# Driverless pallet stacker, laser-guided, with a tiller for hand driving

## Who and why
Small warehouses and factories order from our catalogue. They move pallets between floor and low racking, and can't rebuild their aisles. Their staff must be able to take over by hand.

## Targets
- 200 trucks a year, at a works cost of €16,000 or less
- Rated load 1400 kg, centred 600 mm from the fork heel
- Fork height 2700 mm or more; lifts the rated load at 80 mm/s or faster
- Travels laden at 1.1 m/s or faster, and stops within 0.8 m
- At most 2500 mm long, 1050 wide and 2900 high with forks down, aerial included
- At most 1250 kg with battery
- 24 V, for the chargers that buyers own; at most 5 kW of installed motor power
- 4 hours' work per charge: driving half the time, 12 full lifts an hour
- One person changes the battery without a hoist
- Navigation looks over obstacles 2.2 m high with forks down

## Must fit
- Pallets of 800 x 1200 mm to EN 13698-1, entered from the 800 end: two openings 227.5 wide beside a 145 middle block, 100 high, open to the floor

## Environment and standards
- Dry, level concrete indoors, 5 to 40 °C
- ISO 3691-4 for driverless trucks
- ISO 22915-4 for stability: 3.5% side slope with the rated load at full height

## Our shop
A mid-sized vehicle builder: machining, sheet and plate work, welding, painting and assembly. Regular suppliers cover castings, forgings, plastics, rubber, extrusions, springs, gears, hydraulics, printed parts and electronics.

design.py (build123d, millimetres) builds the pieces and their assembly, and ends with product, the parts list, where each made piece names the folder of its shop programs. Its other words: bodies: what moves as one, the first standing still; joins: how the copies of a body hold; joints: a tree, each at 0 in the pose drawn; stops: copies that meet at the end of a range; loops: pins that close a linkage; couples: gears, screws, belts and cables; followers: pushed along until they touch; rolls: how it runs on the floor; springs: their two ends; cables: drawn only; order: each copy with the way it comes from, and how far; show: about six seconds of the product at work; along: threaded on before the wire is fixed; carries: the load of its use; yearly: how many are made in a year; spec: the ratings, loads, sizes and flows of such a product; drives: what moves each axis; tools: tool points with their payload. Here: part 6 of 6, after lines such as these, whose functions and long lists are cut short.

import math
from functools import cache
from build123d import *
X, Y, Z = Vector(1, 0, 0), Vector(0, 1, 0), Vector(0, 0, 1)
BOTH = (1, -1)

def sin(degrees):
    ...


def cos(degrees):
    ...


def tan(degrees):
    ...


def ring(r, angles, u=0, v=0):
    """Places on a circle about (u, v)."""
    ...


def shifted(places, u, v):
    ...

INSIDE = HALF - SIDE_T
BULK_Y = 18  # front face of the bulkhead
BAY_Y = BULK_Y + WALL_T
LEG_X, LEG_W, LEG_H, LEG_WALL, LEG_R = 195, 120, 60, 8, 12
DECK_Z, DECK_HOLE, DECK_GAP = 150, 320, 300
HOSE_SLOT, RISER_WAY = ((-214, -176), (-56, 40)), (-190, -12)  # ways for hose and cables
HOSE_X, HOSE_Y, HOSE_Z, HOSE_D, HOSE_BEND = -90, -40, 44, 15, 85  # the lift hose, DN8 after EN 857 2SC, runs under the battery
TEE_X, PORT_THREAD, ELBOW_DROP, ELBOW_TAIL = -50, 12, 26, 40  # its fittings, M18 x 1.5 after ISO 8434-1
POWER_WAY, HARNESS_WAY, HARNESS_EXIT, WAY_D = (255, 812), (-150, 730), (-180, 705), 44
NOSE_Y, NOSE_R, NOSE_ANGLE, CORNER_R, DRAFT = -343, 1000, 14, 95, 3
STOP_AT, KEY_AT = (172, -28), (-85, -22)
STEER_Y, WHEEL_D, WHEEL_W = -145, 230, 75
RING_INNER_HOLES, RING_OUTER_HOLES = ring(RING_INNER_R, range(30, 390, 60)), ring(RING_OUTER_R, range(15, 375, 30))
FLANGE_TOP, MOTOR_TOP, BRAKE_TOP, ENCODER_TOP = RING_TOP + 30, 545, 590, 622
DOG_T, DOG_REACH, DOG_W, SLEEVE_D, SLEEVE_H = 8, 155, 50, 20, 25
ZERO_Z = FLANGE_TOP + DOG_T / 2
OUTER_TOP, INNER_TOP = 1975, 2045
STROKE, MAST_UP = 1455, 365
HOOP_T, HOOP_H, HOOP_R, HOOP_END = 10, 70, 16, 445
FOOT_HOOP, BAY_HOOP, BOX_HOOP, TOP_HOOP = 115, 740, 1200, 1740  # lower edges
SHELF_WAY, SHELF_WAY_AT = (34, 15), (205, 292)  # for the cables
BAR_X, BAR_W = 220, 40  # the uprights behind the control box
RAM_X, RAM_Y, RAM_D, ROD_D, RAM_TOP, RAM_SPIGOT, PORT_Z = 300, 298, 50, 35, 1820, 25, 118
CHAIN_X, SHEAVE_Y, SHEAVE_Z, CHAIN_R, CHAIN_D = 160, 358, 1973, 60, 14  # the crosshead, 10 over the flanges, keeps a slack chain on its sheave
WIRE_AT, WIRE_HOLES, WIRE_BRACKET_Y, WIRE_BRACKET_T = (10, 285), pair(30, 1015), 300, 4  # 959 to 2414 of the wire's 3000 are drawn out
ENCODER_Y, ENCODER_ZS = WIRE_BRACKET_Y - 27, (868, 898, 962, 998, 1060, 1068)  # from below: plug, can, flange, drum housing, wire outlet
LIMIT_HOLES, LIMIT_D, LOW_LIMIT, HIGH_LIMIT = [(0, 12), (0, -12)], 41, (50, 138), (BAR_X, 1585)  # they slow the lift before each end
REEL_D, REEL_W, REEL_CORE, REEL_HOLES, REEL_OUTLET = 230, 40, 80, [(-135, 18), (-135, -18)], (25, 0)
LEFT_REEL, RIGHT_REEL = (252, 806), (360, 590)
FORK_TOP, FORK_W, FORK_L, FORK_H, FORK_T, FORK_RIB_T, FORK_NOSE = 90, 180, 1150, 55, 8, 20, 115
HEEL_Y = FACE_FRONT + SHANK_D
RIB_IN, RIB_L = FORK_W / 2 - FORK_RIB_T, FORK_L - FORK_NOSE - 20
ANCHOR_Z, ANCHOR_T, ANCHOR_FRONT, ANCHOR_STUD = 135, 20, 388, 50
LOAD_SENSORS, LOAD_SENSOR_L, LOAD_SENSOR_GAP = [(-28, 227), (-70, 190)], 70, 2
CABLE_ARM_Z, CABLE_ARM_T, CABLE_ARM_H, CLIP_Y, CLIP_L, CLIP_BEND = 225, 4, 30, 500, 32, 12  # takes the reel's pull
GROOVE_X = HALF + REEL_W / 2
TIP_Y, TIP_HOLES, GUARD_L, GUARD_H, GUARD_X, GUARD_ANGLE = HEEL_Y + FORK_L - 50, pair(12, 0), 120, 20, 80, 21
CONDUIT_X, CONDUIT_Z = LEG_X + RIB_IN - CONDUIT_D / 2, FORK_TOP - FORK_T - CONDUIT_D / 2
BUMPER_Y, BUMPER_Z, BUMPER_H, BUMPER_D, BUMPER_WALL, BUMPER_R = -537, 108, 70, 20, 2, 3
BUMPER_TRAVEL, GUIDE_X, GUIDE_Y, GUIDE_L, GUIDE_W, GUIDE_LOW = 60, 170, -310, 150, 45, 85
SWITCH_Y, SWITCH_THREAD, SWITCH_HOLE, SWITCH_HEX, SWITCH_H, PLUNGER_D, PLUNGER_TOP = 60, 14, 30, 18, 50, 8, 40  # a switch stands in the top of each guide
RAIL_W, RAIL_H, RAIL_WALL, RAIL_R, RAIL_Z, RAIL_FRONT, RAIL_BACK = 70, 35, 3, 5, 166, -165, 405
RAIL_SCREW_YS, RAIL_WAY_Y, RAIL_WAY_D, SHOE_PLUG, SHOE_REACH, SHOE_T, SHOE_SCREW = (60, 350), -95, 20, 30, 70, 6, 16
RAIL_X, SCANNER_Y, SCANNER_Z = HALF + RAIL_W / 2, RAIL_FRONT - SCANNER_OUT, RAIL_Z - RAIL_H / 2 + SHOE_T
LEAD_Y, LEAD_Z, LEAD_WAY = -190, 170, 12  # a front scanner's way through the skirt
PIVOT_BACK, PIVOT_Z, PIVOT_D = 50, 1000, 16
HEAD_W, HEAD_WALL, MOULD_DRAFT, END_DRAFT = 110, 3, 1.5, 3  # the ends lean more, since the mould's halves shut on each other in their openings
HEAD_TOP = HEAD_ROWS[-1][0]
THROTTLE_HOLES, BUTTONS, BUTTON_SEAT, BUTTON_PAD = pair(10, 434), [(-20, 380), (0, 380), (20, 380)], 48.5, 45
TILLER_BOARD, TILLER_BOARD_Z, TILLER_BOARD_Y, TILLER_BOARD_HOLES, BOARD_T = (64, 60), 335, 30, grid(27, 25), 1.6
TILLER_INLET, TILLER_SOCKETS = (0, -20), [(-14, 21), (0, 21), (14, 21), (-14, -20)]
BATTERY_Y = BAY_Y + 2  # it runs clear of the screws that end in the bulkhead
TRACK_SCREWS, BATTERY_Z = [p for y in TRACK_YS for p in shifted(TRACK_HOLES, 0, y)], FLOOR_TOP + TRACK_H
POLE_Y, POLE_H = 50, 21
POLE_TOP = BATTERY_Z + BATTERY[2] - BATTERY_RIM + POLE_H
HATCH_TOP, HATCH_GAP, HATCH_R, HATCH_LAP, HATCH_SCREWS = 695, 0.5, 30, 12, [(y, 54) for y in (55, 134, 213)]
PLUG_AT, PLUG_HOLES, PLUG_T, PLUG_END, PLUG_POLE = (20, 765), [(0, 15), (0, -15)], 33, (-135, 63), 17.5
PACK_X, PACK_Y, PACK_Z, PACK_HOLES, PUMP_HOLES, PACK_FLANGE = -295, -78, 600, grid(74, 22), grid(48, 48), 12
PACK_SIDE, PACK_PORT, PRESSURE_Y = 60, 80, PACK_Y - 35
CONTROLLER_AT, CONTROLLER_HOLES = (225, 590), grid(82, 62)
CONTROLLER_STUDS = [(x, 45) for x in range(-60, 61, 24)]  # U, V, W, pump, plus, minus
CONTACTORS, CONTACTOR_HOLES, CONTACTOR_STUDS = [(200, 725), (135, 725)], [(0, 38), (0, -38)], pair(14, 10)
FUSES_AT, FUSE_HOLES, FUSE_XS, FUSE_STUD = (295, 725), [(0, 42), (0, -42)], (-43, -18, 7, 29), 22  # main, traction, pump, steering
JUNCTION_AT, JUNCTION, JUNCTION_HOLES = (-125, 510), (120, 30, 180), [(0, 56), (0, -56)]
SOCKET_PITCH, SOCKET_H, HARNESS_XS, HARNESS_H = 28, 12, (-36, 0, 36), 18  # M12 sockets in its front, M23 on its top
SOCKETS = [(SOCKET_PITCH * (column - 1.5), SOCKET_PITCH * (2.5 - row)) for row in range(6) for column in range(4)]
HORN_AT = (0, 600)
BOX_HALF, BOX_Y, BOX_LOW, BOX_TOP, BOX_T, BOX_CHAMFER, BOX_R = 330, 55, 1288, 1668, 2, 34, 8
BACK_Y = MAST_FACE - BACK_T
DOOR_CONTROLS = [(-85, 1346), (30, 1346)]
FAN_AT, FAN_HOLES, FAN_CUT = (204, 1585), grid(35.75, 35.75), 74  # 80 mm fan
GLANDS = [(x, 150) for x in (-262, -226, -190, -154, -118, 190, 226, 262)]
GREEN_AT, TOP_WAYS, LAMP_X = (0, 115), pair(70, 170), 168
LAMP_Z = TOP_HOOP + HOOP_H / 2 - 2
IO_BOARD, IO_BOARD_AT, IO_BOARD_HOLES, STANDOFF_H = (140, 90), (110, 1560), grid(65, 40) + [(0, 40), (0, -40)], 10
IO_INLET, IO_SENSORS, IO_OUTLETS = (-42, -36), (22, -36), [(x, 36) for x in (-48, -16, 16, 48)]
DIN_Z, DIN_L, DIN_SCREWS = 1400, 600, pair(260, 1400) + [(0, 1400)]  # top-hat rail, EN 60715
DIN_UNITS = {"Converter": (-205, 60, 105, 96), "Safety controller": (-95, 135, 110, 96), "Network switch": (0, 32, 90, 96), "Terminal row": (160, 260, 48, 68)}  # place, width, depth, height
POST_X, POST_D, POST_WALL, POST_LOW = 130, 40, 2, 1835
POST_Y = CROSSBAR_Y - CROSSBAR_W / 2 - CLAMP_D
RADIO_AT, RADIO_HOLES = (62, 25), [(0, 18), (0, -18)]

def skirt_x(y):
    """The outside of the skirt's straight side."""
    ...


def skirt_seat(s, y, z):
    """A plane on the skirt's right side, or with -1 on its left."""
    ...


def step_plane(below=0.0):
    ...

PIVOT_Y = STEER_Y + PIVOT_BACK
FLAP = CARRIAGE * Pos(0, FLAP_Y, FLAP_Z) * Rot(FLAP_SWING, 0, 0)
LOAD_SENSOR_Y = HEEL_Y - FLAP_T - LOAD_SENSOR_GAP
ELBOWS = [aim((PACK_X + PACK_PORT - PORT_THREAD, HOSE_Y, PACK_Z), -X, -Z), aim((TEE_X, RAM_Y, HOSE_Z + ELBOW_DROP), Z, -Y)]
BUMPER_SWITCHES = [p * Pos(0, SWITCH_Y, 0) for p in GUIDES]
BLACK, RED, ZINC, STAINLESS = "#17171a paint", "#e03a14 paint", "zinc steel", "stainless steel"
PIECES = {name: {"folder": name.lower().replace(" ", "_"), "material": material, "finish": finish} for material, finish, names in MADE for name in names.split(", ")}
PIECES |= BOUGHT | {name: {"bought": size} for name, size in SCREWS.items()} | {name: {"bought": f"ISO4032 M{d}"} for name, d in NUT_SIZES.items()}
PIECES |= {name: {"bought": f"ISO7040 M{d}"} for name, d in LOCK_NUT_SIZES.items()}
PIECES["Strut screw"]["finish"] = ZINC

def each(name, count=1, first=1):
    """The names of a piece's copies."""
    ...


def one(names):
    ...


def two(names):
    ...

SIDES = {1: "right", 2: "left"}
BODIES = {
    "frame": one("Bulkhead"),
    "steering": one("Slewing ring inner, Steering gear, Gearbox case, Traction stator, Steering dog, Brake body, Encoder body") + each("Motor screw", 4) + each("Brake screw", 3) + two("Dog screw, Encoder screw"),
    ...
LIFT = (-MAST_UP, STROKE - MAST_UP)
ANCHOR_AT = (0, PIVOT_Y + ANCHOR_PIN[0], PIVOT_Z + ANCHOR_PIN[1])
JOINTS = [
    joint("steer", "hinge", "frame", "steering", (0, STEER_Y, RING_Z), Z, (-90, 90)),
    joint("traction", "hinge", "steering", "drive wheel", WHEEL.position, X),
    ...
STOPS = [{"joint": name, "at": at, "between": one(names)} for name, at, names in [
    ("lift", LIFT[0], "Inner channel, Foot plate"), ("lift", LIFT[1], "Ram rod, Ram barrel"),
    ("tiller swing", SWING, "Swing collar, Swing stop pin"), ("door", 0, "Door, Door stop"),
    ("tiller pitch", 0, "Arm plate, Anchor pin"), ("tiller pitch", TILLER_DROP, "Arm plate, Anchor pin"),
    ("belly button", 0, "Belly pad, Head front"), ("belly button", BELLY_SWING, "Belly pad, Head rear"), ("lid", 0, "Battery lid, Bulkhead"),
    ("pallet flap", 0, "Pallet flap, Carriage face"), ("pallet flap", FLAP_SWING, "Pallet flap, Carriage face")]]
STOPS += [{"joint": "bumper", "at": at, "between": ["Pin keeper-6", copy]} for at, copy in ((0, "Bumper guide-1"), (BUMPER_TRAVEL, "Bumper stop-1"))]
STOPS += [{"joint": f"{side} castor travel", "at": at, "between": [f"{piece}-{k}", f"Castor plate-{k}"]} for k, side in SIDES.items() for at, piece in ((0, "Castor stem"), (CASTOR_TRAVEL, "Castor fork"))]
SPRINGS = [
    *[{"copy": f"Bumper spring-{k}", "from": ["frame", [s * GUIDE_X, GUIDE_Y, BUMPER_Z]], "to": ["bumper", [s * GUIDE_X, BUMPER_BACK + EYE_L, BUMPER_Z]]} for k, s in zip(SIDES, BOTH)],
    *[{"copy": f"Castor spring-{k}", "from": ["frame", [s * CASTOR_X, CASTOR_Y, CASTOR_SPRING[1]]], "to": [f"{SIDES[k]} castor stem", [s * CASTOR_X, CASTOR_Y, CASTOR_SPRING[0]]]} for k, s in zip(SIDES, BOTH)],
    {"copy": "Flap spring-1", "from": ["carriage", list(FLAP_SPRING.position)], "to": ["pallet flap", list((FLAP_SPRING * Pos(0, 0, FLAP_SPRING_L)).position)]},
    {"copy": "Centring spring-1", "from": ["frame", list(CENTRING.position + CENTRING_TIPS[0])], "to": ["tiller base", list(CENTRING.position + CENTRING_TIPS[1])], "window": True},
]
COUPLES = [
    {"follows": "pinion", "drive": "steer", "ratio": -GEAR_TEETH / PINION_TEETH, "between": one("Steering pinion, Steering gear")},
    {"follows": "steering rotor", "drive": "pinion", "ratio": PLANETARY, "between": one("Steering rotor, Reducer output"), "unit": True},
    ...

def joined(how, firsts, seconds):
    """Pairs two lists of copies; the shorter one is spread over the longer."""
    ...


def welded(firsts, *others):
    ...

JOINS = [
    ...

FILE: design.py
    *welded(two("Inner channel"), one("Mast tie"), one("Crosshead"), each("Roller stub", 4)), *welded(one("Crosshead"), one("Crosshead apron"), each("Sheave lug", 4)),
    *welded(two("Carriage cheek"), one("Carriage face"), one("Backrest"), one("Anchor bar"), each("Roller stub", 4, 5)),
    *welded(one("Carriage face"), one("Anchor bar"), two("Cable arm"), two("Fork top"), each("Fork rib", 4)), *welded(two("Fork top"), each("Fork rib", 4), each("Tip guard", 4), two("Fork conduit")),
    *welded(one("Bumper front"), two("Bumper facet"), two("Bumper lug, Slotted lug")), *welded(two("Bumper facet"), two("Bumper return")),
    *welded(one("Tiller arm"), two("Arm plate")), *welded(one("Arm plate"), one("Eccentric")), *welded(two("Strut"), two("Strut foot"), one("Crossbar")), *welded(one("Crossbar"), each("Crossbar sleeve", 4)), *welded(two("Post"), two("Post flange")),
    *welded(one("Box floor, Box top"), one("Box front"), one("Box left side"), one("Box right side")), *welded(one("Box front"), two("Door lug"), one("Door stop")),
    *joined("press", each("Roller axle", 2), ["Rocker plate-1"]), *joined("press", each("Roller axle", 2), ["Rocker plate-2"]),
    *joined("press", each("Roller axle", 2, 3), ["Rocker plate-3"]), *joined("press", each("Roller axle", 2, 3), ["Rocker plate-4"]),
    *joined("press", each("Rocker stop pin", 4), two("Leg")), *joined("press", two("Flap pin"), each("Fork rib", 2, 2)), *joined("press", one("Flap stud"), one("Pallet flap")),
    *joined("press", each("Roller hub", 8), each("Roller stub", 8)), *joined("press", two("Bumper pin"), two("Bumper rod")), *joined("press", each("Guide bush", 4), two("Bumper guide") * 2), *joined("press", two("Bumper plug"), two("Bumper return")),
    *joined("press", each("Rail plug", 3), two("Side rail") + ["Side rail-2"]), *joined("press", two("Crossbar plug"), one("Crossbar")),
    *joined("press", one("Gearbox input, Brake disc, Encoder disc"), one("Traction rotor")),
    *joined("press", two("Tiller bearing outer"), one("Tiller housing")), *joined("press", two("Tiller bearing inner"), one("Tiller shaft")),
    *joined("press", two("Swing stop pin"), one("Tiller shelf")), *joined("press", one("Tiller pin, Anchor pin, Base pin"), one("Tiller base")), *joined("press", two("Tiller bush"), two("Arm plate")),
    *joined("press", one("Gas spring pin"), one("Tiller arm")), *joined("press", one("Belly pin"), one("Head front")), *joined("press", one("Housing pin"), one("Tiller housing")),
    *joined("press", each("Cover nut", 4), each("Cover lug", 4)), *joined("press", each("Standoff", 6) + each("Box nut", 4), one("Box back")),
    *joined("press", each("Back nut", 4), one("Box top, Box floor") * 2),
    *joined("press", one("Oil tank"), one("Pump manifold")),  # bought as one unit, the tank clamped on its spigot over an O-ring
    *joined("press", one("Battery plug"), one("Battery socket")),
    *joined("snap", two("Wall grommet"), one("Bulkhead")), *joined("snap", one("Rear grommet"), one("Rear wall")), *joined("snap", two("Box grommet"), one("Box top")), *joined("snap", one("Rail grommet"), one("Side rail")),
    *joined("snap", two("Skirt grommet"), one("Skirt")), *joined("snap", one("Blind grommet"), one("Box left side")),
    *joined("snap", one("Converter, Safety controller, Network switch, Terminal row"), one("Top-hat rail")),
    *joined("glue", each("Cover lug", 4) + one("Collar"), one("Cover")),  # polyurethane adhesive
    *joined("glue", two("Throttle wing") + one("Throttle rotor"), one("Throttle shaft")),  # retaining compound; the hexagon takes the torque
    *joined("glue", one("Screen glass"), one("Screen")),  # bonded by its maker
    *joined("clamp", two("Post clamp"), two("Post")),
]


def put(names, way=None, travel=60):
    return {"put": names, **({"from": list(way), "travel": travel} if way is not None else {})}


def led(names, *moves):
    """Comes in by several straight moves, given from its place outward."""
    return {"put": names, "path": [list(move) for move in moves]}


def sides(name, way, travel=60, count=1, first=1):
    """The right copies from way, and the left ones from its mirror image."""
    return [put(each(name, count, first), way, travel), put(each(name, count, first + count), (-way.X, way.Y, way.Z), travel)]


def group(name, *steps):
    return {"group": name, "steps": list(steps)}


def rocker_steps(k):
    pairs = 2 * k - 1
    return [group(f"rocker {k}", put([f"Rocker plate-{pairs}"]), put(each("Roller axle", 2, pairs), -X), put(each("Load roller", 2, pairs) + each("Roller bearings", 2, pairs), -X, 100), put([f"Rocker plate-{pairs + 1}"], -X)),
            put([f"@rocker {k}"], Z, 100)]


def guide_steps(k):
    return [group(f"guide {k}", put([f"Bumper guide-{k}"]), put([f"Guide bush-{k}"], -Y), put([f"Guide bush-{k + 2}"], Y)), put([f"@guide {k}"], -Z, 150)]


def lug_steps(k):
    return [group(f"lug {k}", put([f"Cover lug-{k}"]), put([f"Cover nut-{k}"], -Y, 10), *[put([f"Cover peg-{k}"], -Y)] * (k <= 2)), put([f"@lug {k}"], Y)]


ORDER = [
    # the chassis is welded and painted
    put(two("Leg")), put(two("Leg cap"), Y), put(one("Bulkhead"), -Y), put(one("Battery floor"), Z, 800), put(one("Rear wall"), Z), put(one("Foot plate"), Z, 800),
    put(one("Deck"), -Y), put(two("Drive web"), -Y, 400), put(one("Right side plate"), X), put(one("Left side plate"), -X), put(one("Skirt"), -Y, 400), *sides("Scanner shelf", X),
    put(one("Hatch bar") + two("Bumper stop"), -Z), put(one("Battery stop"), Z, 800),
    # idle wheels, bumper guides
    *rocker_steps(1), *rocker_steps(2), *sides("Rocker pin", X, 130), *sides("Rocker washer", -X), *sides("Rocker screw", -X),
    put(["Rocker stop pin-1", "Rocker stop pin-3"], X, 40), put(["Rocker stop pin-2", "Rocker stop pin-4"], -X, 40),
    *[put([f"Castor {piece}-{k}" for piece in ("plate", "stem", "spring", "fork", "wheel")], -Z, 300) for k in SIDES], put(each("Castor screw", 8), -Z, 150),
    *guide_steps(1), *guide_steps(2),
    put(each("Guide screw", 4), Z, 200),
    group("bumper", put(one("Bumper front")), *sides("Bumper facet", X), put(two("Bumper return"), Y), put(two("Bumper lug, Slotted lug"), Y),
          put(two("Bumper rod"), Y), put(two("Bumper pin"), Z), put(two("Bumper plug"), Y), put(two("Bumper spring"), Y, 300)),
    put(["@bumper"], -Y, 300), put(each("Pin keeper", 2, 6), -Z, 120), put(each("Keeper screw", 2, 3), Y, 100), *[put([f"Bumper switch-{k}", f"Bumper plunger-{k}"], Z, 200) for k in SIDES],
    # the drive unit is built on its plate
    group("drive", group("ring", put(one("Drive plate")), put(one("Slewing ring inner, Slewing ring outer"), -Z), put(each("Ring screw", len(RING_OUTER_HOLES)), -Z), put(two("Stop sleeve"), Z), put(two("Stop screw"), Z, 80)),
          put(one("Gearbox case, Gearbox input, Gearbox layshaft, Gearbox output")), put(one("Wheel hub, Drive tyre"), -X, 150), put(each("Wheel screw", 5), -X), put(one("Steering gear"), Z), put(["@ring"], Z),
          put(one("Traction stator, Traction rotor"), Z, 150), put(each("Motor screw", 4), Z, 250), put(one("Steering dog"), Z, 250), put(two("Dog screw"), Z, 250),
          put(one("Brake body, Brake disc"), Z, 90), put(each("Brake screw", 3), Z, 90), put(one("Encoder body, Encoder disc"), Z), put(two("Encoder screw"), Z),
          group("gearmotor", put(one("Reducer case, Reducer output, Steering stator, Steering rotor")), put(one("Steering pinion"), -Z), put(one("Pin keeper"), -Z), put(one("Pinion screw"), -Z)),
          put(["@gearmotor"], Z, 120), put(each("Reducer screw", 4), Z, 250),
          group("zero switch", put(one("Zero bracket")), put(one("Zero switch"), -X), put(one("Zero switch nut"), X)), put(["@zero switch"], Z), put(two("Zero bracket screw"), Z)),
    put(["@drive"], Z, 900), put(each("Drive plate screw", 6), Z, 100),
    # power section and tiller bearing
    group("power pack", put(one("Pump manifold, Oil tank")), put(one("Pump motor"), Z), put(each("Pump screw", 4), Z, 200), put(one("Pressure switch"), X)),
    put(["@power pack"], -Y, 350), put(each("Pack screw", 4), -Y, 300), put(one("Hose elbow"), X, 20),
    group("panel", put(one("Power panel")), put(one("Traction controller, Steering drive, Fuse holder") + two("Contactor"), -Y), put(each("Controller screw", 4) + each("Switchgear screw", 8), -Y)),
    put(["@panel"], Z, 500), put(each("Panel screw", 4), -Y), put(one("Junction box, Horn"), -Y), put(each("Switchgear screw", 2, 9) + one("Horn screw"), -Y), put(two("Wall grommet") + one("Rear grommet"), Y, 30),
    group("tiller bracket", put(one("Bracket back")), put(one("Tiller shelf"), -Y), put(two("Shelf gusset"), -Z), put(one("Swing cam"), Z)), put(["@tiller bracket"], Z, 220), put(each("Bracket screw", 4), -Y, 300), put(two("Swing stop pin"), Z, 160),
    group("tiller bearing", put(one("Tiller housing")), put(["Tiller bearing outer-1", "Tiller bearing inner-1"], -Z), put(["Tiller bearing outer-2", "Tiller bearing inner-2"], Z), put(one("Tiller shaft"), Z, 200), put(one("Housing pin"), Z, 120)),
    put(["@tiller bearing"], Z, 250), put(each("Housing screw", 4), Z, 200), put(one("Centring spring"), Z, 100), led(one("Swing spacer"), -72 * Z, -100 * Y), led(one("Swing collar"), -72 * Z, -100 * Y), *sides("Swing screw", X, 25),
    led(one("Swing sensor, Swing sensor hub"), -40 * Z, -150 * Y), put(one("Hub set screw"), -Y), put(one("Sensor post"), X, 120), led(one("Sensor screw"), -40 * Z, 100 * X),
    put(one("Cover strip"), Z), put(two("Strip screw"), -Y),
    # the outer mast is welded, fitted out and bolted on
    group("outer mast", put(two("Outer channel")), put(two("Mast shelf") + one("Anchor shelf"), -Y), put(one("Foot hoop, Bay hoop, Box hoop, Top hoop"), -Y, 200), put(two("Box bar"), -Y),
          put(two("Limit switch"), Y, 200), put(each("Limit switch screw", 4), Y, 200),
          group("wire encoder", put(one("Wire bracket")), put(one("Wire encoder, Encoder can"), -Y), put(two("Wire encoder screw"), Y), put(one("Encoder plug"), -Z, 20)), put(["@wire encoder"], Y, 200), put(two("Wire bracket screw"), Z, 30)),
    put(one("Hose tee"), Z), put(one("Tee nut"), -Z), put(["Hose elbow-2"], -Z), led(["@outer mast"], 50 * Z, 300 * Y), led(each("Mast bolt", 8), -50 * Y, 800 * Z), put(each("Mast nut", 8), Y, 200),
    *[put([f"Ram barrel-{k}", f"Ram rod-{k}"], Z, 1900) for k in SIDES], *[led([f"Burst valve-{k}"], -20 * s * X, 200 * Y) for k, s in zip(SIDES, BOTH)],
    put(each("Pin keeper", 2, 4), -Z), put(two("Ram foot screw"), -Z),
    # the carriage runs into the inner mast, and both are lowered in
    group("inner mast", put(two("Inner channel")), *sides("Roller stub", X, count=2), put(one("Mast tie"), -Y), put(one("Crosshead"), Z), put(each("Sheave lug", 4), -Y, 150), put(one("Crosshead apron"), -Y, 200),
          put(each("Roller hub", 2) + each("Roller ring", 2), X), put(each("Roller hub", 2, 3) + each("Roller ring", 2, 3), -X), put(two("Sheave, Sheave race"), Y, 200),
          *[step for k, s in zip(SIDES, BOTH) for step in (led([f"Sheave pin-{k}"], -70 * s * X, 200 * Y), put([f"Pin keeper-{k + 1}"], Y, 200), led([f"Keeper screw-{k}"], 20 * s * X, 200 * Y))], put(one("Wire eye"), -Z),
          group("carriage", put(one("Carriage face")), put(each("Fork rib", 4), Y), put(two("Fork top"), Z, 250), put(each("Tip guard", 4) + two("Fork conduit"), -Z), put(one("Anchor bar"), -Y), put(two("Carriage cheek"), -Y), put(one("Backrest"), Y),
                *sides("Cable arm", X), *sides("Cable clip", X), *sides("Clip nut", -X, 20), *sides("Roller stub", X, count=2, first=5),
                put(each("Roller hub", 2, 5) + each("Roller ring", 2, 5), X), put(each("Roller hub", 2, 7) + each("Roller ring", 2, 7), -X), put(two("Tip sensor"), -Z), put(each("Tip sensor screw", 4), -Z), put(two("Load sensor"), -Y, 120),
                put(one("Flap screw"), Y), put(one("Flap spring"), Y), group("flap", put(one("Pallet flap")), put(one("Flap stud"), Plane(FLAP).y_dir)), put(["@flap"], Y, 100), *sides("Flap pin", X, 40),
                put(each("Chain anchor", 2, 3), Z, 200), put(each("Chain nut", 2, 3), -Z)),
          put(["@carriage"], -Z, 900)),
    put(["@inner mast"], Z, 2000), put(two("Ram washer"), Z), put(two("Ram screw"), Z),
    # battery, reels, rails and tiller
    led(two("Roller track"), 2 * Z, -800 * X), put(each("Track screw", len(TRACK_SCREWS)), Z, 800),
    led(one("Battery socket"), 20 * Y, 150 * Z), led(two("Plug screw"), 50 * Y, 150 * Z), put(one("Battery"), -X, 750), led(one("Battery plug"), -30 * X, 150 * Z),
    group("hatch", put(one("Battery hatch")), put(one("Hatch lip") + ["Battery stop-2"], X)), led(["@hatch"], -(HATCH_LAP + 3) * Z, -100 * X), put(each("Hatch screw", 3), -X),
    put(one("Reel arm, Reel drum"), X), put(["Reel arm-2", "Reel drum-2"], -X), *sides("Reel screw", X, count=2),
    *[put([f"Skirt grommet-{k}"], skirt_seat(s, LEAD_Y, LEAD_Z).z_dir, 20) for k, s in zip(SIDES, BOTH)], put(two("Scanner"), Z), put(each("Scanner screw", 4), -Z),
    group("right rail", put(one("Side rail")), put(one("Rail grommet"), -X, 20), put(one("Rail plug"), -Y)), put(["@right rail"], X),
    group("left rail", put(["Side rail-2"]), put(["Rail plug-2"], -Y), put(["Rail plug-3"], Y)), put(["@left rail"], -X), *sides("Rail screw", X, 80, 2),
    group("shoe", put(one("Scanner shoe")), put(["Scanner-3"], Z), put(each("Scanner screw", 2, 5), -Z)), put(["@shoe"], Y), put(one("Shoe screw"), -Z),
    group("tiller", put(one("Tiller arm")), *sides("Arm plate", X), put(one("Eccentric"), Y), *sides("Tiller bush", X), put(one("Pitch sensor, Pitch sensor hub"), Y), led(one("Pitch screw"), 15 * X, 60 * Y),
          put(one("Gas spring barrel, Gas spring rod"), -Z, 300), put(two("Gas spacer"), Z), put(one("Gas spring pin"), X, 90),
          group("head", put(one("Head rear")), put(each("Head button", 3), Y), put(each("Button nut", 3), -Y), put(one("Throttle sensor, Throttle rotor"), -Y), put(one("Tiller board"), -Y), put(each("Tiller board screw", 6), -Y), put(one("Throttle shaft"), X, 180),
                *sides("Throttle wing", X), put(one("Belly switch, Belly plunger"), -Y)),
          put(["@head"], Y), put(one("Head front"), -Y), put(each("Head screw", 12), -Y), put(one("Belly pad"), Z), put(one("Belly pin"), X, 120),
          group("base", put(one("Tiller base")), put(one("Base pin"), -Z), put(one("Tappet"), Z, 120)), put(["@base"], -Z, 150), put(one("Tiller pin"), X, 120), put(one("Pitch set screw"), Y), put(one("Anchor pin"), X, 120)),
    # control box, lamps and sensor frame
    group("box", group("box top", put(one("Box top")), put(["Back nut-1", "Back nut-3"], -Y, 250)), group("box floor", put(one("Box floor")), put(["Back nut-2", "Back nut-4"], -Y, 250)),
          put(one("Box front")), put(two("Door lug") + one("Door stop"), Y), put(["@box floor", "@box top"], Y, 220), put(one("Box left side"), -X), put(one("Blind grommet"), -X), put(one("Box right side"), X),
          group("door", put(one("Door")), put(one("Screen, Screen glass"), -Y), put(one("Latch body, Latch handle"), -Y), put(each("Screen screw", 6), Y), put(["Start button-1", "Key switch-2"], -Y), put(each("Panel nut", 2, 3), Y),
                put(["Door bush-1"], Z), put(["Door bush-2"], -Z)),
          put(["@door"], -Y), led(["Door screw-1"], -20 * Z, 250 * Y), led(["Door screw-2"], 20 * Z, 250 * Y), put(one("Latch cam"), Y, 250), put(one("Cam screw"), Y, 250),
          put(one("Fan"), Y, 200), put(one("Fan grille"), X), put(each("Fan screw", 4), X), put(each("Gland", len(GLANDS)), -Z), led(each("Gland nut", len(GLANDS)), 40 * Z, 250 * Y), put(two("Box grommet") + one("Green lamp"), Z), put(["Panel nut-5"], -Z),
          group("back", put(one("Box back")), put(each("Standoff", 6), Y), put(each("Box nut", 4), -Y), put(one("Computer, Top-hat rail, IO board"), -Y), put(each("Computer screw", 4) + each("Top-hat screw", len(DIN_SCREWS)) + each("Board screw", 6), -Y), put(one("Converter, Safety controller, Network switch, Terminal row"), -Y)),
          put(["@back"], Y, 200), put(each("Back screw", 4), Y)),
    put(["@box"], -Y, 400), put(each("Box screw", 4), Y, 200), put(two("Lamp base, Lamp lens"), -Y), put(two("Lamp nut"), Y, 250), put(two("Chain anchor"), Z), put(two("Chain nut"), -Z),
    led(["@tiller"], 85 * Z, -400 * Y), *sides("Base set screw", X),
    group("sensor frame", put(one("Crossbar")), put(each("Crossbar sleeve", 4), -Y), put(two("Strut"), Y), *sides("Strut foot", -X), *sides("Crossbar plug", X)), put(["@sensor frame"], -Y, 200), *sides("Strut screw", X, count=4),
    group("sensor head", *[step for k in SIDES for step in (group(f"post {k}", put([f"Post-{k}"]), put([f"Post flange-{k}"], Z)),)], put(one("Platform")), put(["@post 1", "@post 2"], -Z), put(each("Platform screw", 6), Z),
          put(one("Radio"), Z), put(two("Radio screw"), -Z),
          group("laser", put(one("Levelling plate")), put(one("Laser body, Laser cap"), Z), put(each("Laser screw", 3), -Z), put(each("Levelling screw", 3), Z), put(each("Levelling nut", 3), -Z)),
          put(["@laser"], Z), put(each("Levelling nut", 3, 4), -Z)),
    put(two("Post clamp"), -Y), put(each("Clamp screw", 4), -Y, 120), put(["@sensor head"], Z, 300), put(each("Clamp nut", 4), Y),
    # cover and lid go on last; the cover slides in with its pegs, and its two screws go in through the rear wall
    group("cover", put(one("Cover")), put(one("Collar"), Z), *[step for k in range(1, 5) for step in lug_steps(k)], put(one("Stop button, Key switch"), step_plane().z_dir), put(two("Panel nut"), -step_plane().z_dir)),
    put(["@cover"], -Y, 500), put(two("Cover screw"), Y, 260),
    group("lid", put(one("Battery lid")), put(two("Hinge flap, Hinge leaf"), Z), put(each("Hinge screw", 4), Z), put(each("Hinge nut", 4), -Z)), led(["@lid"], 60 * Z, -25 * Y, 900 * X), led(each("Hinge screw", 4, 5), 20 * Y, 200 * Z, -700 * Y),
]


def cable(d, *way, finish="black rubber", bend=None):
    """A cable along corners, which it rounds at 3.5 diameters or at bend; a body's name stands before the corners that it carries."""
    corners, body = [], "frame"
    for item in way:
        if isinstance(item, str):
            body = item
        else:
            corners.append((body, Vector(item)))
    headings = [(b - a).normalized() for (_, a), (_, b) in zip(corners, corners[1:])]
    through = [(*corners[0], headings[0])]
    for (body, corner), before, after in zip(corners[1:], headings, headings[1:]):
        reach = (bend or 3.5 * d) * tan(before.get_angle(after) / 2)
        through += [(body, corner - before * reach, before), (body, corner + after * reach, after)] if reach > 0.5 else [(body, corner, before)]
    through.append((*corners[-1], headings[-1]))
    return {"d": d, "finish": finish, "through": [[body, list(point), list(heading)] for body, point, heading in through]}


def socket(k, y=-46):
    """The way from y into one of the sockets in the junction box's front; they count row by row from the top left."""
    x, z = shifted(SOCKETS, *JUNCTION_AT)[k]
    return (x, y, z), (x, BULK_Y - JUNCTION[1] - SOCKET_H, z)


def riser(k):
    """From the deck up through the drive plate into the junction box's lowest sockets."""
    (x, y), (turn, end) = ring(6, [72 * k], *RISER_WAY)[0], socket(*[(23, -46), (22, -52), (21, -58), (16, -62), (20, -46)][k])
    return (x, y, 260), (x, y, 382), (*turn[:2], 402), turn, end


def harness(k):
    """From a socket on the junction box, over the battery and up the mast."""
    x, y, z = JUNCTION_AT[0] + HARNESS_XS[k], BULK_Y - JUNCTION[1] / 2, JUNCTION_AT[1] + JUNCTION[2] / 2 + HARNESS_H
    way, out, shelf_x = HARNESS_WAY[0] + 10 * (k - 1), HARNESS_EXIT[0] + 10 * (k - 1), 9 * (k - 1) - SHELF_WAY_AT[0]
    return cable(8, (x, y, z), (x, y, z + 13), (way, -17, 685), (way, -17, HARNESS_WAY[1]), (way, 130, HARNESS_WAY[1]), (out, 190, HARNESS_EXIT[1]), (out, SHELF_WAY_AT[1], HARNESS_EXIT[1]),
                 (shelf_x, SHELF_WAY_AT[1], 770), (shelf_x, SHELF_WAY_AT[1], 1000), *gland(k + 1))


def scanner_lead(s):
    """From a front scanner through the skirt, and round the castor's tower."""
    seat = skirt_seat(s, LEAD_Y, LEAD_Z)
    return seat.origin + seat.z_dir * ((RAIL_X - 25 - skirt_x(LEAD_Y)) / cos(DRAFT)), seat.origin - seat.z_dir * 26, (s * 358, -120, 190)


def on_rail(x, s):
    """The top of the unit that stands at x on the top-hat rail, or with -1 its underside."""
    return x, 228, DIN_Z + s * next(height for at, width, _, height in DIN_UNITS.values() if abs(x - at) < width / 2) / 2


def in_gland(k):
    """Through a gland, and up into the safety controller or the terminal row."""
    end, run = on_rail((45, -130, -70, 110, 150, 215, 245, 275)[k], -1), 1323 if k in (1, 2) else 1334
    return (*GLANDS[k], run), (*end[:2], run), end


def gland(k, y=292, x=None):
    """From the mast, under the control box and into a gland."""
    return (x or GLANDS[k][0], y, 1150), (*GLANDS[k], 1150), *in_gland(k)


def stud(at, place, y):
    """A point over one of a unit's studs on the power panel."""
    return at[0] + place[0], y, at[1] + place[1]


def controller(k, y=-50):
    return stud(CONTROLLER_AT, CONTROLLER_STUDS[k], y)


def contactor(k, pole, y=-68):
    return stud(CONTACTORS[k], CONTACTOR_STUDS[pole], y)


def fuse(k, end, y=-68):
    """Its upper stud, or with -1 its lower one."""
    return stud(FUSES_AT, (FUSE_XS[k], end * FUSE_STUD), y)


def pole(s, x):
    """A point in line with the plus pole of the battery's connector, or with -1 the minus pole."""
    return PLUG_AT[0] + x, BAY_Y + PLUG_T / 2, PLUG_AT[1] + s * PLUG_POLE


def plug(place):
    """The way into a socket of the IO board."""
    x, z = shifted([place], *IO_BOARD_AT)[0]
    return (x, 195, z), (x, BACK_Y - STANDOFF_H - BOARD_T, z)


def head_plug(place, shift=0):
    """The way into a socket of the tiller board."""
    return [in_head(place[0] + shift, y, TILLER_BOARD_Z + place[1]) for y in (-14, TILLER_BOARD_Y - BOARD_T)]


def terminal(x):
    return (*on_rail(x, 1)[:2], 1465), on_rail(x, 1)


def in_head(x, y, z):
    return x, PIVOT_Y + y, PIVOT_Z + z


def chain(s):
    x, top = s * CHAIN_X, SHEAVE_Z + MAST_UP
    wrap = [["inner mast", [x, SHEAVE_Y - (CHAIN_R + 0.2) * cos(a), top + (CHAIN_R + 0.2) * sin(a)], [0, sin(a), cos(a)]] for a in range(0, 181, 45)]
    return {"d": CHAIN_D, "finish": "blackened steel", "through": [["frame", [x, SHEAVE_Y - CHAIN_R, TOP_HOOP + HOOP_H + 62], list(Z)], *wrap, ["carriage", [x, SHEAVE_Y + CHAIN_R, ANCHOR_Z + ANCHOR_T + 62 + 2 * MAST_UP], list(-Z)]]}


def reel_cables(s, reel, sensor):
    """From the mast's harness into a reel, and straight from its drum to the clip, which leads on to a fork tip and a load sensor."""
    up, (y, z), tip = 2 * MAST_UP, shifted([REEL_OUTLET], *reel)[0], FORK_TOP - FORK_T - 7
    high = up + CABLE_ARM_Z
    reach = Vector(CLIP_Y - reel[0], high - reel[1])
    drum = ring(REEL_CORE + 2, [math.degrees(math.atan2(reach.Y, reach.X) - math.acos((REEL_CORE + 2) / reach.length))], *reel)[0]
    clipped = lambda k: ((s * (GROOVE_X + 4 * k), *drum), "carriage", (s * GROOVE_X, CLIP_Y + 2.1 * k, high), (s * (348 - 4 * k), CLIP_Y + 2.1 * k, high))
    return [cable(5, (s * (INSIDE - 2), y, z), (s * 368, y, z), (s * 368, y, 860), (s * 338, 280, 960), *gland(7 * (s > 0), 280, s * 338)),
            cable(4, *clipped(-1), (s * 338, 492, up + 266), (s * 316, 464, up + 266), (s * 262, 464, up + 266), (s * 252, 492, up + 266), (s * 252, 492, up + 200),
                  (s * CONDUIT_X, 493, up + 140), (s * CONDUIT_X, 493, up + CONDUIT_Z), (s * CONDUIT_X, HEEL_Y + RIB_L + 12, up + CONDUIT_Z), (s * LEG_X, TIP_Y - 40, up + tip), (s * LEG_X, TIP_Y - 14, up + tip), bend=CLIP_BEND),
            cable(4, *clipped(1), (s * 325, 502, up + 277), (s * 305, 474, up + 277), (s * 215, 474, up + 277), (s * 190, 450, up + 280),
                  (sensor[0], 420, up + 280), (sensor[0], 420, up + sensor[1]), (sensor[0], LOAD_SENSOR_Y - LOAD_SENSOR_L, up + sensor[1]), bend=CLIP_BEND)]


# Electrics
# Power rail: battery 24 V, connector 350 A, main fuse 350 A, two contactors of 400 A in series, the fuse block's bar; 50 mm2, all returns on the controller's minus stud.
#   Its branches: traction, fuse 200 A, 35 mm2 (78 A rated, 200 A peak; three 16 mm2 phases to the motor); pump, fuse 200 A, 35 mm2 (160 A), whose return the controller's chopper switches, so that the lift ramps and creeps;
#   steering drive, slow fuse 40 A, 10 mm2 (25 A, 60 A peak; motor and feedback cable); brake (1.2 A) and lowering valve (1.3 A), fuse 5 A. Together they draw 266 A at their ratings; the controller holds the battery's current under 340 A.
# Control rail: main fuse, fuse 15 A, key switch, the junction box's L-coded sockets; 1.5 mm2. It feeds the controller's logic, the horn (1.5 A) and, by two harness poles each way, the converter (7 A).
# Clean rail: converter 24 V 10 A in the control box, terminal row. Computer, screen, network switch, laser, radio, scanners, safety controller, tiller board and IO board each have a lead from it; laser, radio and screen have a data cable too.
# Safety: the stop button, both bumper switches and the scanners' outputs each have two inputs of the safety controller. Each of its two contactor outputs feeds one coil (0.6 A), by a harness
#   cable of its own, and it reads both mirror contacts before it restarts. Either contactor alone takes the supply from traction, steering, pump, brake and lowering valve, so that brake and valve close.
#   It reads speed and direction from the traction encoder's two channels and the fork height from the draw-wire encoder, picks the scanners' fields with its four field outputs, and stops the truck if it overruns the speed of the field.
#   Laden, the truck stops in 0.7 m from 1.29 m/s and in 0.06 from the creep speed of 0.3, response included; the fields reach 0.9 and 0.15 m. It allows only creep speed forks first, and with the forks over 500.
#   The key switch on the door sets hand mode, which mutes the scanners; the safety controller then watches over a walking pace of 1.1 m/s, and over creep speed forks first.
# Backing off: the belly switch leaves the contactors in. It makes the controller brake and run forks first at creep speed while it is pressed, and the safety controller stops any other run.
#   After a bumper stop the start button brings the contactors back, for a run forks first at creep speed only, until the bumper is free. Without power, the brake's two release screws free the wheel.
# Harness: 21 leads end in the junction box's 24 sockets. Of its three cables of 19 cores, two go to the safety controller and one to the terminal row.
# Slack chain: the pressure switch lies in the lowering valve's lead. The rams see 20 bar with empty forks and 8 once the forks rest on something, so the mast stops there.
# CAN joins computer, safety controller, controller, steering drive, draw-wire encoder, swing sensor, tiller board and IO board; each of the traction encoder's channels has its own lead, and the first goes to the controller too.
#   The bus ends on the tiller board and on the IO board, each of which carries a terminator of 120 ohm (ISO 11898-2).
# IO board (5 V 0.2 A of its own): inputs for zero switch, limit switches, load and tip sensors and start button; outputs for beacons, green lamp and fan.
# Tiller board (5 V 0.1 A of its own): inputs for throttle, pitch sensor, the belly switch's signal contact and three buttons. In hand mode the truck brakes when the throttle is let go, within 10 degrees of the
#   arm's lower stop, and within 10 degrees of the highest that the arm can stand at that swing, on its upper stop or on the tappet; so an arm that is raised or let go brakes in a turn too.
RED_LEAD = "red rubber"
SWITCH_TOP = (DECK_Z - BUMPER_Z + SWITCH_H) * Z
HOSE_ENDS = [tuple((p * Pos(ELBOW_TAIL, 0, -ELBOW_DROP)).position) for p in ELBOWS]
CABLES = [
    *[chain(s) for s in BOTH],
    # the hose from the pack to the tee, and steel pipes 12 x 1.5 from there to the burst valves; drawn solid
    cable(HOSE_D, HOSE_ENDS[0], (*HOSE_ENDS[0][:2], 330), (HOSE_X, HOSE_Y, HOSE_Z), (HOSE_X, 80, HOSE_Z), (TEE_X, 200, HOSE_Z), HOSE_ENDS[1], bend=HOSE_BEND),
    cable(12, (TEE_X - 28, RAM_Y, PORT_Z), (56 - RAM_X, RAM_Y, PORT_Z), finish=ZINC),
    cable(12, (TEE_X + 28, RAM_Y, PORT_Z), (-8, RAM_Y, PORT_Z), (24, RAM_Y, 105), (120, RAM_Y, 105), (190, RAM_Y, PORT_Z), (RAM_X - 56, RAM_Y, PORT_Z), finish=ZINC),
    # power rail
    cable(14, (-289, BATTERY_Y + POLE_Y, POLE_TOP), (-289, BATTERY_Y + POLE_Y, pole(1, 0)[2]), pole(1, -190), pole(1, PLUG_END[0]), finish=RED_LEAD),
    cable(14, (289, BATTERY_Y + POLE_Y, POLE_TOP), (289, BATTERY_Y + POLE_Y, 708), (-90, 150, 708), (-170, 150, pole(-1, 0)[2]), pole(-1, -190), pole(-1, PLUG_END[0])),
    cable(14, pole(1, PLUG_END[1]), pole(1, 115), (135, 150, 800), (247, 150, 812), (247, -61, 812), (252, -61, 754), finish=RED_LEAD),
    cable(14, pole(-1, PLUG_END[1]), pole(-1, 120), (140, 180, 760), (263, 180, 812), (263, -150, 812), controller(5, -150), controller(5)),
    cable(10, fuse(0, -1, -69), contactor(0, 0, -69), finish="copper"), cable(10, contactor(0, 1, -69), contactor(1, 0, -69), finish="copper"),  # links of flat copper 25 x 3, drawn round
    cable(14, contactor(1, 1), contactor(1, 1, -122), fuse(1, 1, -122), fuse(1, 1), finish=RED_LEAD),
    cable(12, fuse(1, -1, -70), (271, -70, 678), controller(4, -52), finish=RED_LEAD, bend=36),
    cable(12, fuse(2, -1), fuse(2, -1, -190), (190, -190, 775), (100, -74, 775), (-110, -74, 775), (-170, -96, 775), (PACK_X + 72, -96, 775), finish=RED_LEAD),
    cable(12, (PACK_X + 72, -60, 775), (-150, -56, 775), (100, -56, 792), (225, -96, 792), controller(3, -96), controller(3)),
    *[cable(8, controller(k), controller(k, -82 - 10 * k), (-62, -86 + 2 * k, 630 + 9 * k), (-62, STEER_Y, 630 + 9 * k), (-12, STEER_Y, 630 + 9 * k),
            "steering", (85, STEER_Y + 18 - 18 * k, 630 + 9 * k), (85, STEER_Y + 18 - 18 * k, 525), finish="#e07818 rubber") for k in range(3)],
    cable(7, fuse(3, -1), fuse(3, -1, -104), (310, -104, 520), (300, -104, 479), (270, -76, 479), (270, -38, 479), finish=RED_LEAD),
    cable(7, (285, -46, 628), (285, -46, 600), (272, -90, 560), (250, -100, 479), (250, -38, 479)),
    cable(7, (230, -38, 479), (230, -68, 479), (172, -70, 534), (172, STEER_Y + 44, 534), finish="#e07818 rubber"),
    # control rail and signals under the cover
    cable(5, (210, -38, 479), (210, -58, 479), (186, -60, 547), (186, STEER_Y + 44, 547), finish="#1e8e4c rubber"),
    cable(5, (292, -38, 479), (292, -78, 479), (245, -78, 548), (245, -52, 548)),
    cable(6, (343, -40, 691), (343, -40, 660), (318, -60, 600), (120, -60, 600), (70, -25, 602), (-45, -25, 602), *socket(3, -82), bend=18),
    cable(6, (215, -52, 548), (215, -82, 548), (135, -70, 587), (70, -25, 580), (-40, -25, 565), *socket(7, -76), bend=18),
    cable(4, (184, -25, 695), (184, -25, 676), (127, -25, 676), (127, -18, 455), (-45, -25, 455), *socket(19, -58)),
    cable(4, (119, -25, 695), (119, -28, 447), (-40, -32, 447), (-70, -72, 455), *socket(18, -72)),
    cable(4, (PACK_X + PACK_SIDE + 45, PRESSURE_Y, PACK_Z), (-174, PRESSURE_Y, PACK_Z), *socket(8, -85)),
    cable(4, "steering", (45, -165, BRAKE_TOP), (45, -165, 626), "frame", (-12, -156, 626), (-120, -156, 626), *socket(0, -50)),
    cable(4, "steering", (20, -166, 606), (40, -186, 606), (40, -186, 636), "frame", (-12, -160, 636), (-150, -160, 636), *socket(4, -60)),
    cable(4, "steering", (10, -172, 606), (20, -199, 606), (20, -199, 636), "frame", (-12, -168, 632), (-120, -170, 615), *socket(5, -70)),
    cable(4, (-DOG_REACH - 42, STEER_Y, ZERO_Z), (-214, STEER_Y, ZERO_Z), (-205, -125, 430), *socket(17, -85)),
    cable(4, (PACK_X + 22, PACK_Y - 112, PACK_Z), (PACK_X + 22, -208, PACK_Z), (-190, -208, PACK_Z), *socket(12, -90)),
    cable(4, (HORN_AT[0] - 32, 2, HORN_AT[1] - 43), (-50, 2, HORN_AT[1] - 43), (-45, -20, 510), *socket(15, -66)),
    cable(5, (STOP_AT[0], -26, 815), (STOP_AT[0], -25, 795), (-98, -35, 795), (-111, -46, 680), *socket(2)),
    cable(5, (KEY_AT[0], -20, 821), (KEY_AT[0], -19, 770), (-130, -24, 735), (-139, -46, 680), *socket(1)),
    cable(4, (-29, STEER_Y, 696), (-100, STEER_Y, 696), (-111, -66, 640), *socket(6, -58)),
    cable(5, BUMPER_SWITCHES[0].position + SWITCH_TOP, (GUIDE_X, -250, 226), (212, -200, 215), (212, -120, 200), (212, 6, 200), (-160, 6, 200), *riser(1)),
    cable(5, BUMPER_SWITCHES[1].position + SWITCH_TOP, (-GUIDE_X, -250, 226), (-205, -200, 215), (-196, -36, 200), *riser(4)),
    cable(5, *scanner_lead(1), (290, -75, 222), (195, -75, 222), (195, 8, 222), (-150, 8, 222), *riser(0)),

    cable(5, (RAIL_X - 16, 420, RAIL_Z), (RAIL_X - 16, RAIL_WAY_Y + 3, RAIL_Z), (370, RAIL_WAY_Y + 3, RAIL_Z + 3), (290, -65, 214), (203, -65, 214), (203, 8, 212), (-155, 8, 212), *riser(2)),
    cable(5, *scanner_lead(-1), (-290, -70, 218), (-212, -70, 218), *riser(3)),
    # tiller: down the arm and the hollow shaft
    cable(5, "tiller", *head_plug(TILLER_INLET)[::-1], in_head(16, -14, 250), in_head(18, -14, 75), "tiller base", (14, STEER_Y + 6, 990), (2, STEER_Y, 962), (2, STEER_Y, 700),
          "frame", (2, STEER_Y, 658), (-105, -125, 658), *socket(10, -90)),
    cable(3, "tiller", in_head(-6, 0, HEAD_TOP - HEAD_WALL - 26), in_head(-6, 0, 400), in_head(-24, -20, 350), in_head(-20, -19, 250), in_head(-18, -19, 75), "tiller base", (-14, STEER_Y + 6, 990), (-3, STEER_Y, 962), (-3, STEER_Y, 700),
          "frame", (-3, STEER_Y, 664), (-142, -146, 664), *socket(9, -115)),
    cable(3, "tiller", in_head(-23, -14, 13), in_head(-23, -14, 60), in_head(-16, -14, 250), *head_plug(TILLER_SOCKETS[3])),
    cable(3, "tiller", in_head(-10, 23, 405), in_head(-14, -14, 405), *head_plug(TILLER_SOCKETS[0])),
    cable(3, "tiller", in_head(0, 0, HEAD_TOP - HEAD_WALL - 26), in_head(0, 0, 400), *head_plug(TILLER_SOCKETS[1])),
    *[cable(2, "tiller", in_head(x, BUTTON_SEAT - 16, z), in_head(x, 20, z), in_head(11 + 3 * k, -14, z), *head_plug(TILLER_SOCKETS[2], 3 * k - 3)) for k, (x, z) in enumerate(BUTTONS)],
    # up the mast
    *[harness(k) for k in range(3)],
    cable(6, (WIRE_AT[0], ENCODER_Y, ENCODER_ZS[0]), (WIRE_AT[0], ENCODER_Y, 840), (52, ENCODER_Y, 840), (72, ENCODER_Y, 960), (70, ENCODER_Y, 1064), (42, 250, 1122), (0, 230, 1186), (-60, 190, 1230),
          (*GLANDS[4], 1236), *in_gland(4), bend=18),  # the draw-wire encoder's lead hangs free
    cable(5, (LOW_LIMIT[0] + 15, SHELF_WAY_AT[1], 140), (*SHELF_WAY_AT, 140), (*SHELF_WAY_AT, 1000), *gland(5)),
    cable(5, (BAR_X, 292, HIGH_LIMIT[1] - 20), *gland(6, x=BAR_X)),
    *reel_cables(1, RIGHT_REEL, LOAD_SENSORS[0]), *reel_cables(-1, LEFT_REEL, LOAD_SENSORS[1]),
    cable(1, (*WIRE_AT, ENCODER_ZS[-1]), "inner mast", (*WIRE_AT, INNER_TOP + MAST_UP - 18), finish="steel"),
    # control box, lamps, laser and radio
    *[cable(5, on_rail(x, 1), (x, 228, 1487 - 8 * k), (75 - 17 * k, 228, 1487 - 8 * k), on_rail(75 - 17 * k, 1)) for k, (x, *_) in enumerate(list(DIN_UNITS.values())[:3])],
    cable(5, (-27, 225, 1520), (20, 225, 1520), (92, 228, 1495), on_rail(92, 1)),
    cable(5, (-27, 215, 1545), (0, 215, 1545), (0, 180, 1500), (0, 180, DIN_Z + 36), finish="#2860b0 rubber"),
    cable(6, *plug(IO_INLET)[::-1], (110, 195, 1490), *terminal(110)), cable(6, *plug(IO_SENSORS)[::-1], (146, 195, 1490), *terminal(146)),
    cable(5, "door", (100, BOX_Y + 40, 1440), (100, 140, 1440), (130, 140, 1355), "frame", (190, 175, 1355), (190, 175, 1465), *terminal(190)),  # the screen's supply hangs in a loop, which pays out as the door opens
    cable(5, "door", (100, BOX_Y + 40, 1520), (100, 118, 1520), (205, 118, 1520), "frame", (235, 150, 1510), (200, 178, 1505), (40, 178, 1560), (5, 205, 1575), (-27, 205, 1575), finish="#2860b0 rubber"),
    *[cable(4, "door", (x, BOX_Y + 42, z), (x, 114 + 5 * k, z), (205, 114 + 5 * k, 1375), "frame", (240 + 8 * k, 150, 1390), (255 + 20 * k, 170, 1465), *terminal(255 + 20 * k)) for k, (x, z) in enumerate(DOOR_CONTROLS)],
    cable(3, (BOX_HALF - BOX_T - 25, FAN_AT[0], FAN_AT[1] + 39), (250, FAN_AT[0], FAN_AT[1] + 39), *plug(IO_OUTLETS[3])),
    cable(4, (*GREEN_AT, BOX_TOP - 42), (*GREEN_AT, 1596), *plug(IO_OUTLETS[0])),
    *[cable(4, (s * (LAMP_X - 50), 230, LAMP_Z), (s * 74, 230, LAMP_Z), (s * 74, 170, 1715), (s * 74, 170, 1625), *plug(IO_OUTLETS[1 + (s > 0)])) for s in BOTH],
    *[cable(6, *end, (s * POST_X, POST_Y, 2414), (s * POST_X, POST_Y, 1813), (s * 66, POST_Y + 10, 1813), (s * 66, 168, 1760), (s * 66, 168, 1610), (s * 8, 165, 1560), (s * 8, 170, DIN_Z + 36))
      for s, end in ((1, [(RADIO_AT[0] + 20, RADIO_AT[1], 2414)]), (-1, [(-43, -43, 2414)]))],
    cable(4, (-35, -35, 2410), (7 - POST_X, POST_Y + 4, 2404), (7 - POST_X, POST_Y + 4, 1822), (-70, POST_Y + 20, 1822), (-70, 175, 1770), (-70, 175, 1640), (-40, 150, 1600), (20, 150, 1490), (128, 190, 1468), *terminal(128)),
    cable(4, (RADIO_AT[0] + 20, RADIO_AT[1] + 10, 2455), (110, RADIO_AT[1] + 10, 2455), (150, 82, 2385), (172, 70, 2290), (182, 60, 2180), (182, 94, 2090), (182, 94, 1990), (70, 120, 1860), (70, 175, 1770), (70, 175, 1630),
          (70, 176, 1590), (95, 160, 1560), (164, 160, 1490), *terminal(164)),  # the radio's supply hangs outside the right post
]


product = {
    "name": "Laser-guided tiller stacker AGV",
    "yearly": 200,
    "pieces": PIECES,
    "bodies": BODIES,
    "joins": JOINS,
    "joints": JOINTS,
    "stops": STOPS,
    "loops": [{"between": ["gas rod", "tiller base"], "at": list(ANCHOR_AT), "axis": list(X)}],
    "couples": COUPLES,
    "followers": [{"joint": "tappet", "between": one("Tappet, Swing cam"), "toward": -1}, {"joint": "belly plunger", "between": one("Belly plunger, Belly pad"), "toward": -1},
                  *[{"joint": f"{side} bumper plunger", "between": [f"Bumper plunger-{k}", f"Bumper rod-{k}"], "toward": -1} for k, side in SIDES.items()]],
    "springs": SPRINGS,
    "rolls": {"along": [0, -1, 0], "driven_by": "traction",
              "wheels": [["traction", "Drive tyre-1"]] + [[f"{side} castor wheel", f"Castor wheel-{k}"] for k, side in SIDES.items()] + [[f"load roller {k}", f"Load roller-{k}"] for k in range(1, 5)]},
    "drives": [
        {"joint": "traction", "by": one("Traction stator, Traction rotor"), "rated": 125, "peak": 300, "speed": 643, "brake": True},  # 5 N m x 28 x 0.9
        {"joint": "steer", "by": one("Steering stator, Steering rotor"), "rated": 230, "peak": 460, "speed": 84},  # 1.27 N m x 215.25 x 0.85
        {"joint": "lift", "by": one("Ram barrel, Ram rod"), "rated": 34600, "peak": 38400, "speed": 60, "brake": True},  # both rams, at 180 and 200 bar; no brake but a check valve
    ],
    "tools": [{"on": "Fork top-1", "at": [0, HEEL_Y + 600, FORK_TOP + 2 * MAST_UP], "payload_kg": 1400}],
    "carries": [{"on": two("Fork top"), "newtons": 13700}],
    "cables": CABLES,
    "order": ORDER,
    "show": [
        {"move": {"lift": LIFT[0]}, "seconds": 1},
        {"move": {"traction": -360}, "seconds": 1.2},
        {"move": {"lift": 700}, "seconds": 1.5},
        {"move": {"lift": -250}, "seconds": 1.2},
        {"move": {"traction": 0}, "seconds": 1},
        {"move": {"steer": 70, "tiller pitch": 50, "tiller swing": 35}, "seconds": 1},
        {"move": {"steer": 0, "tiller pitch": 0, "tiller swing": 0, "lift": 0}, "seconds": 0.8},
    ],
    "spec": {"grams": 1100000, "volts": 24, "watts": 5000},
}
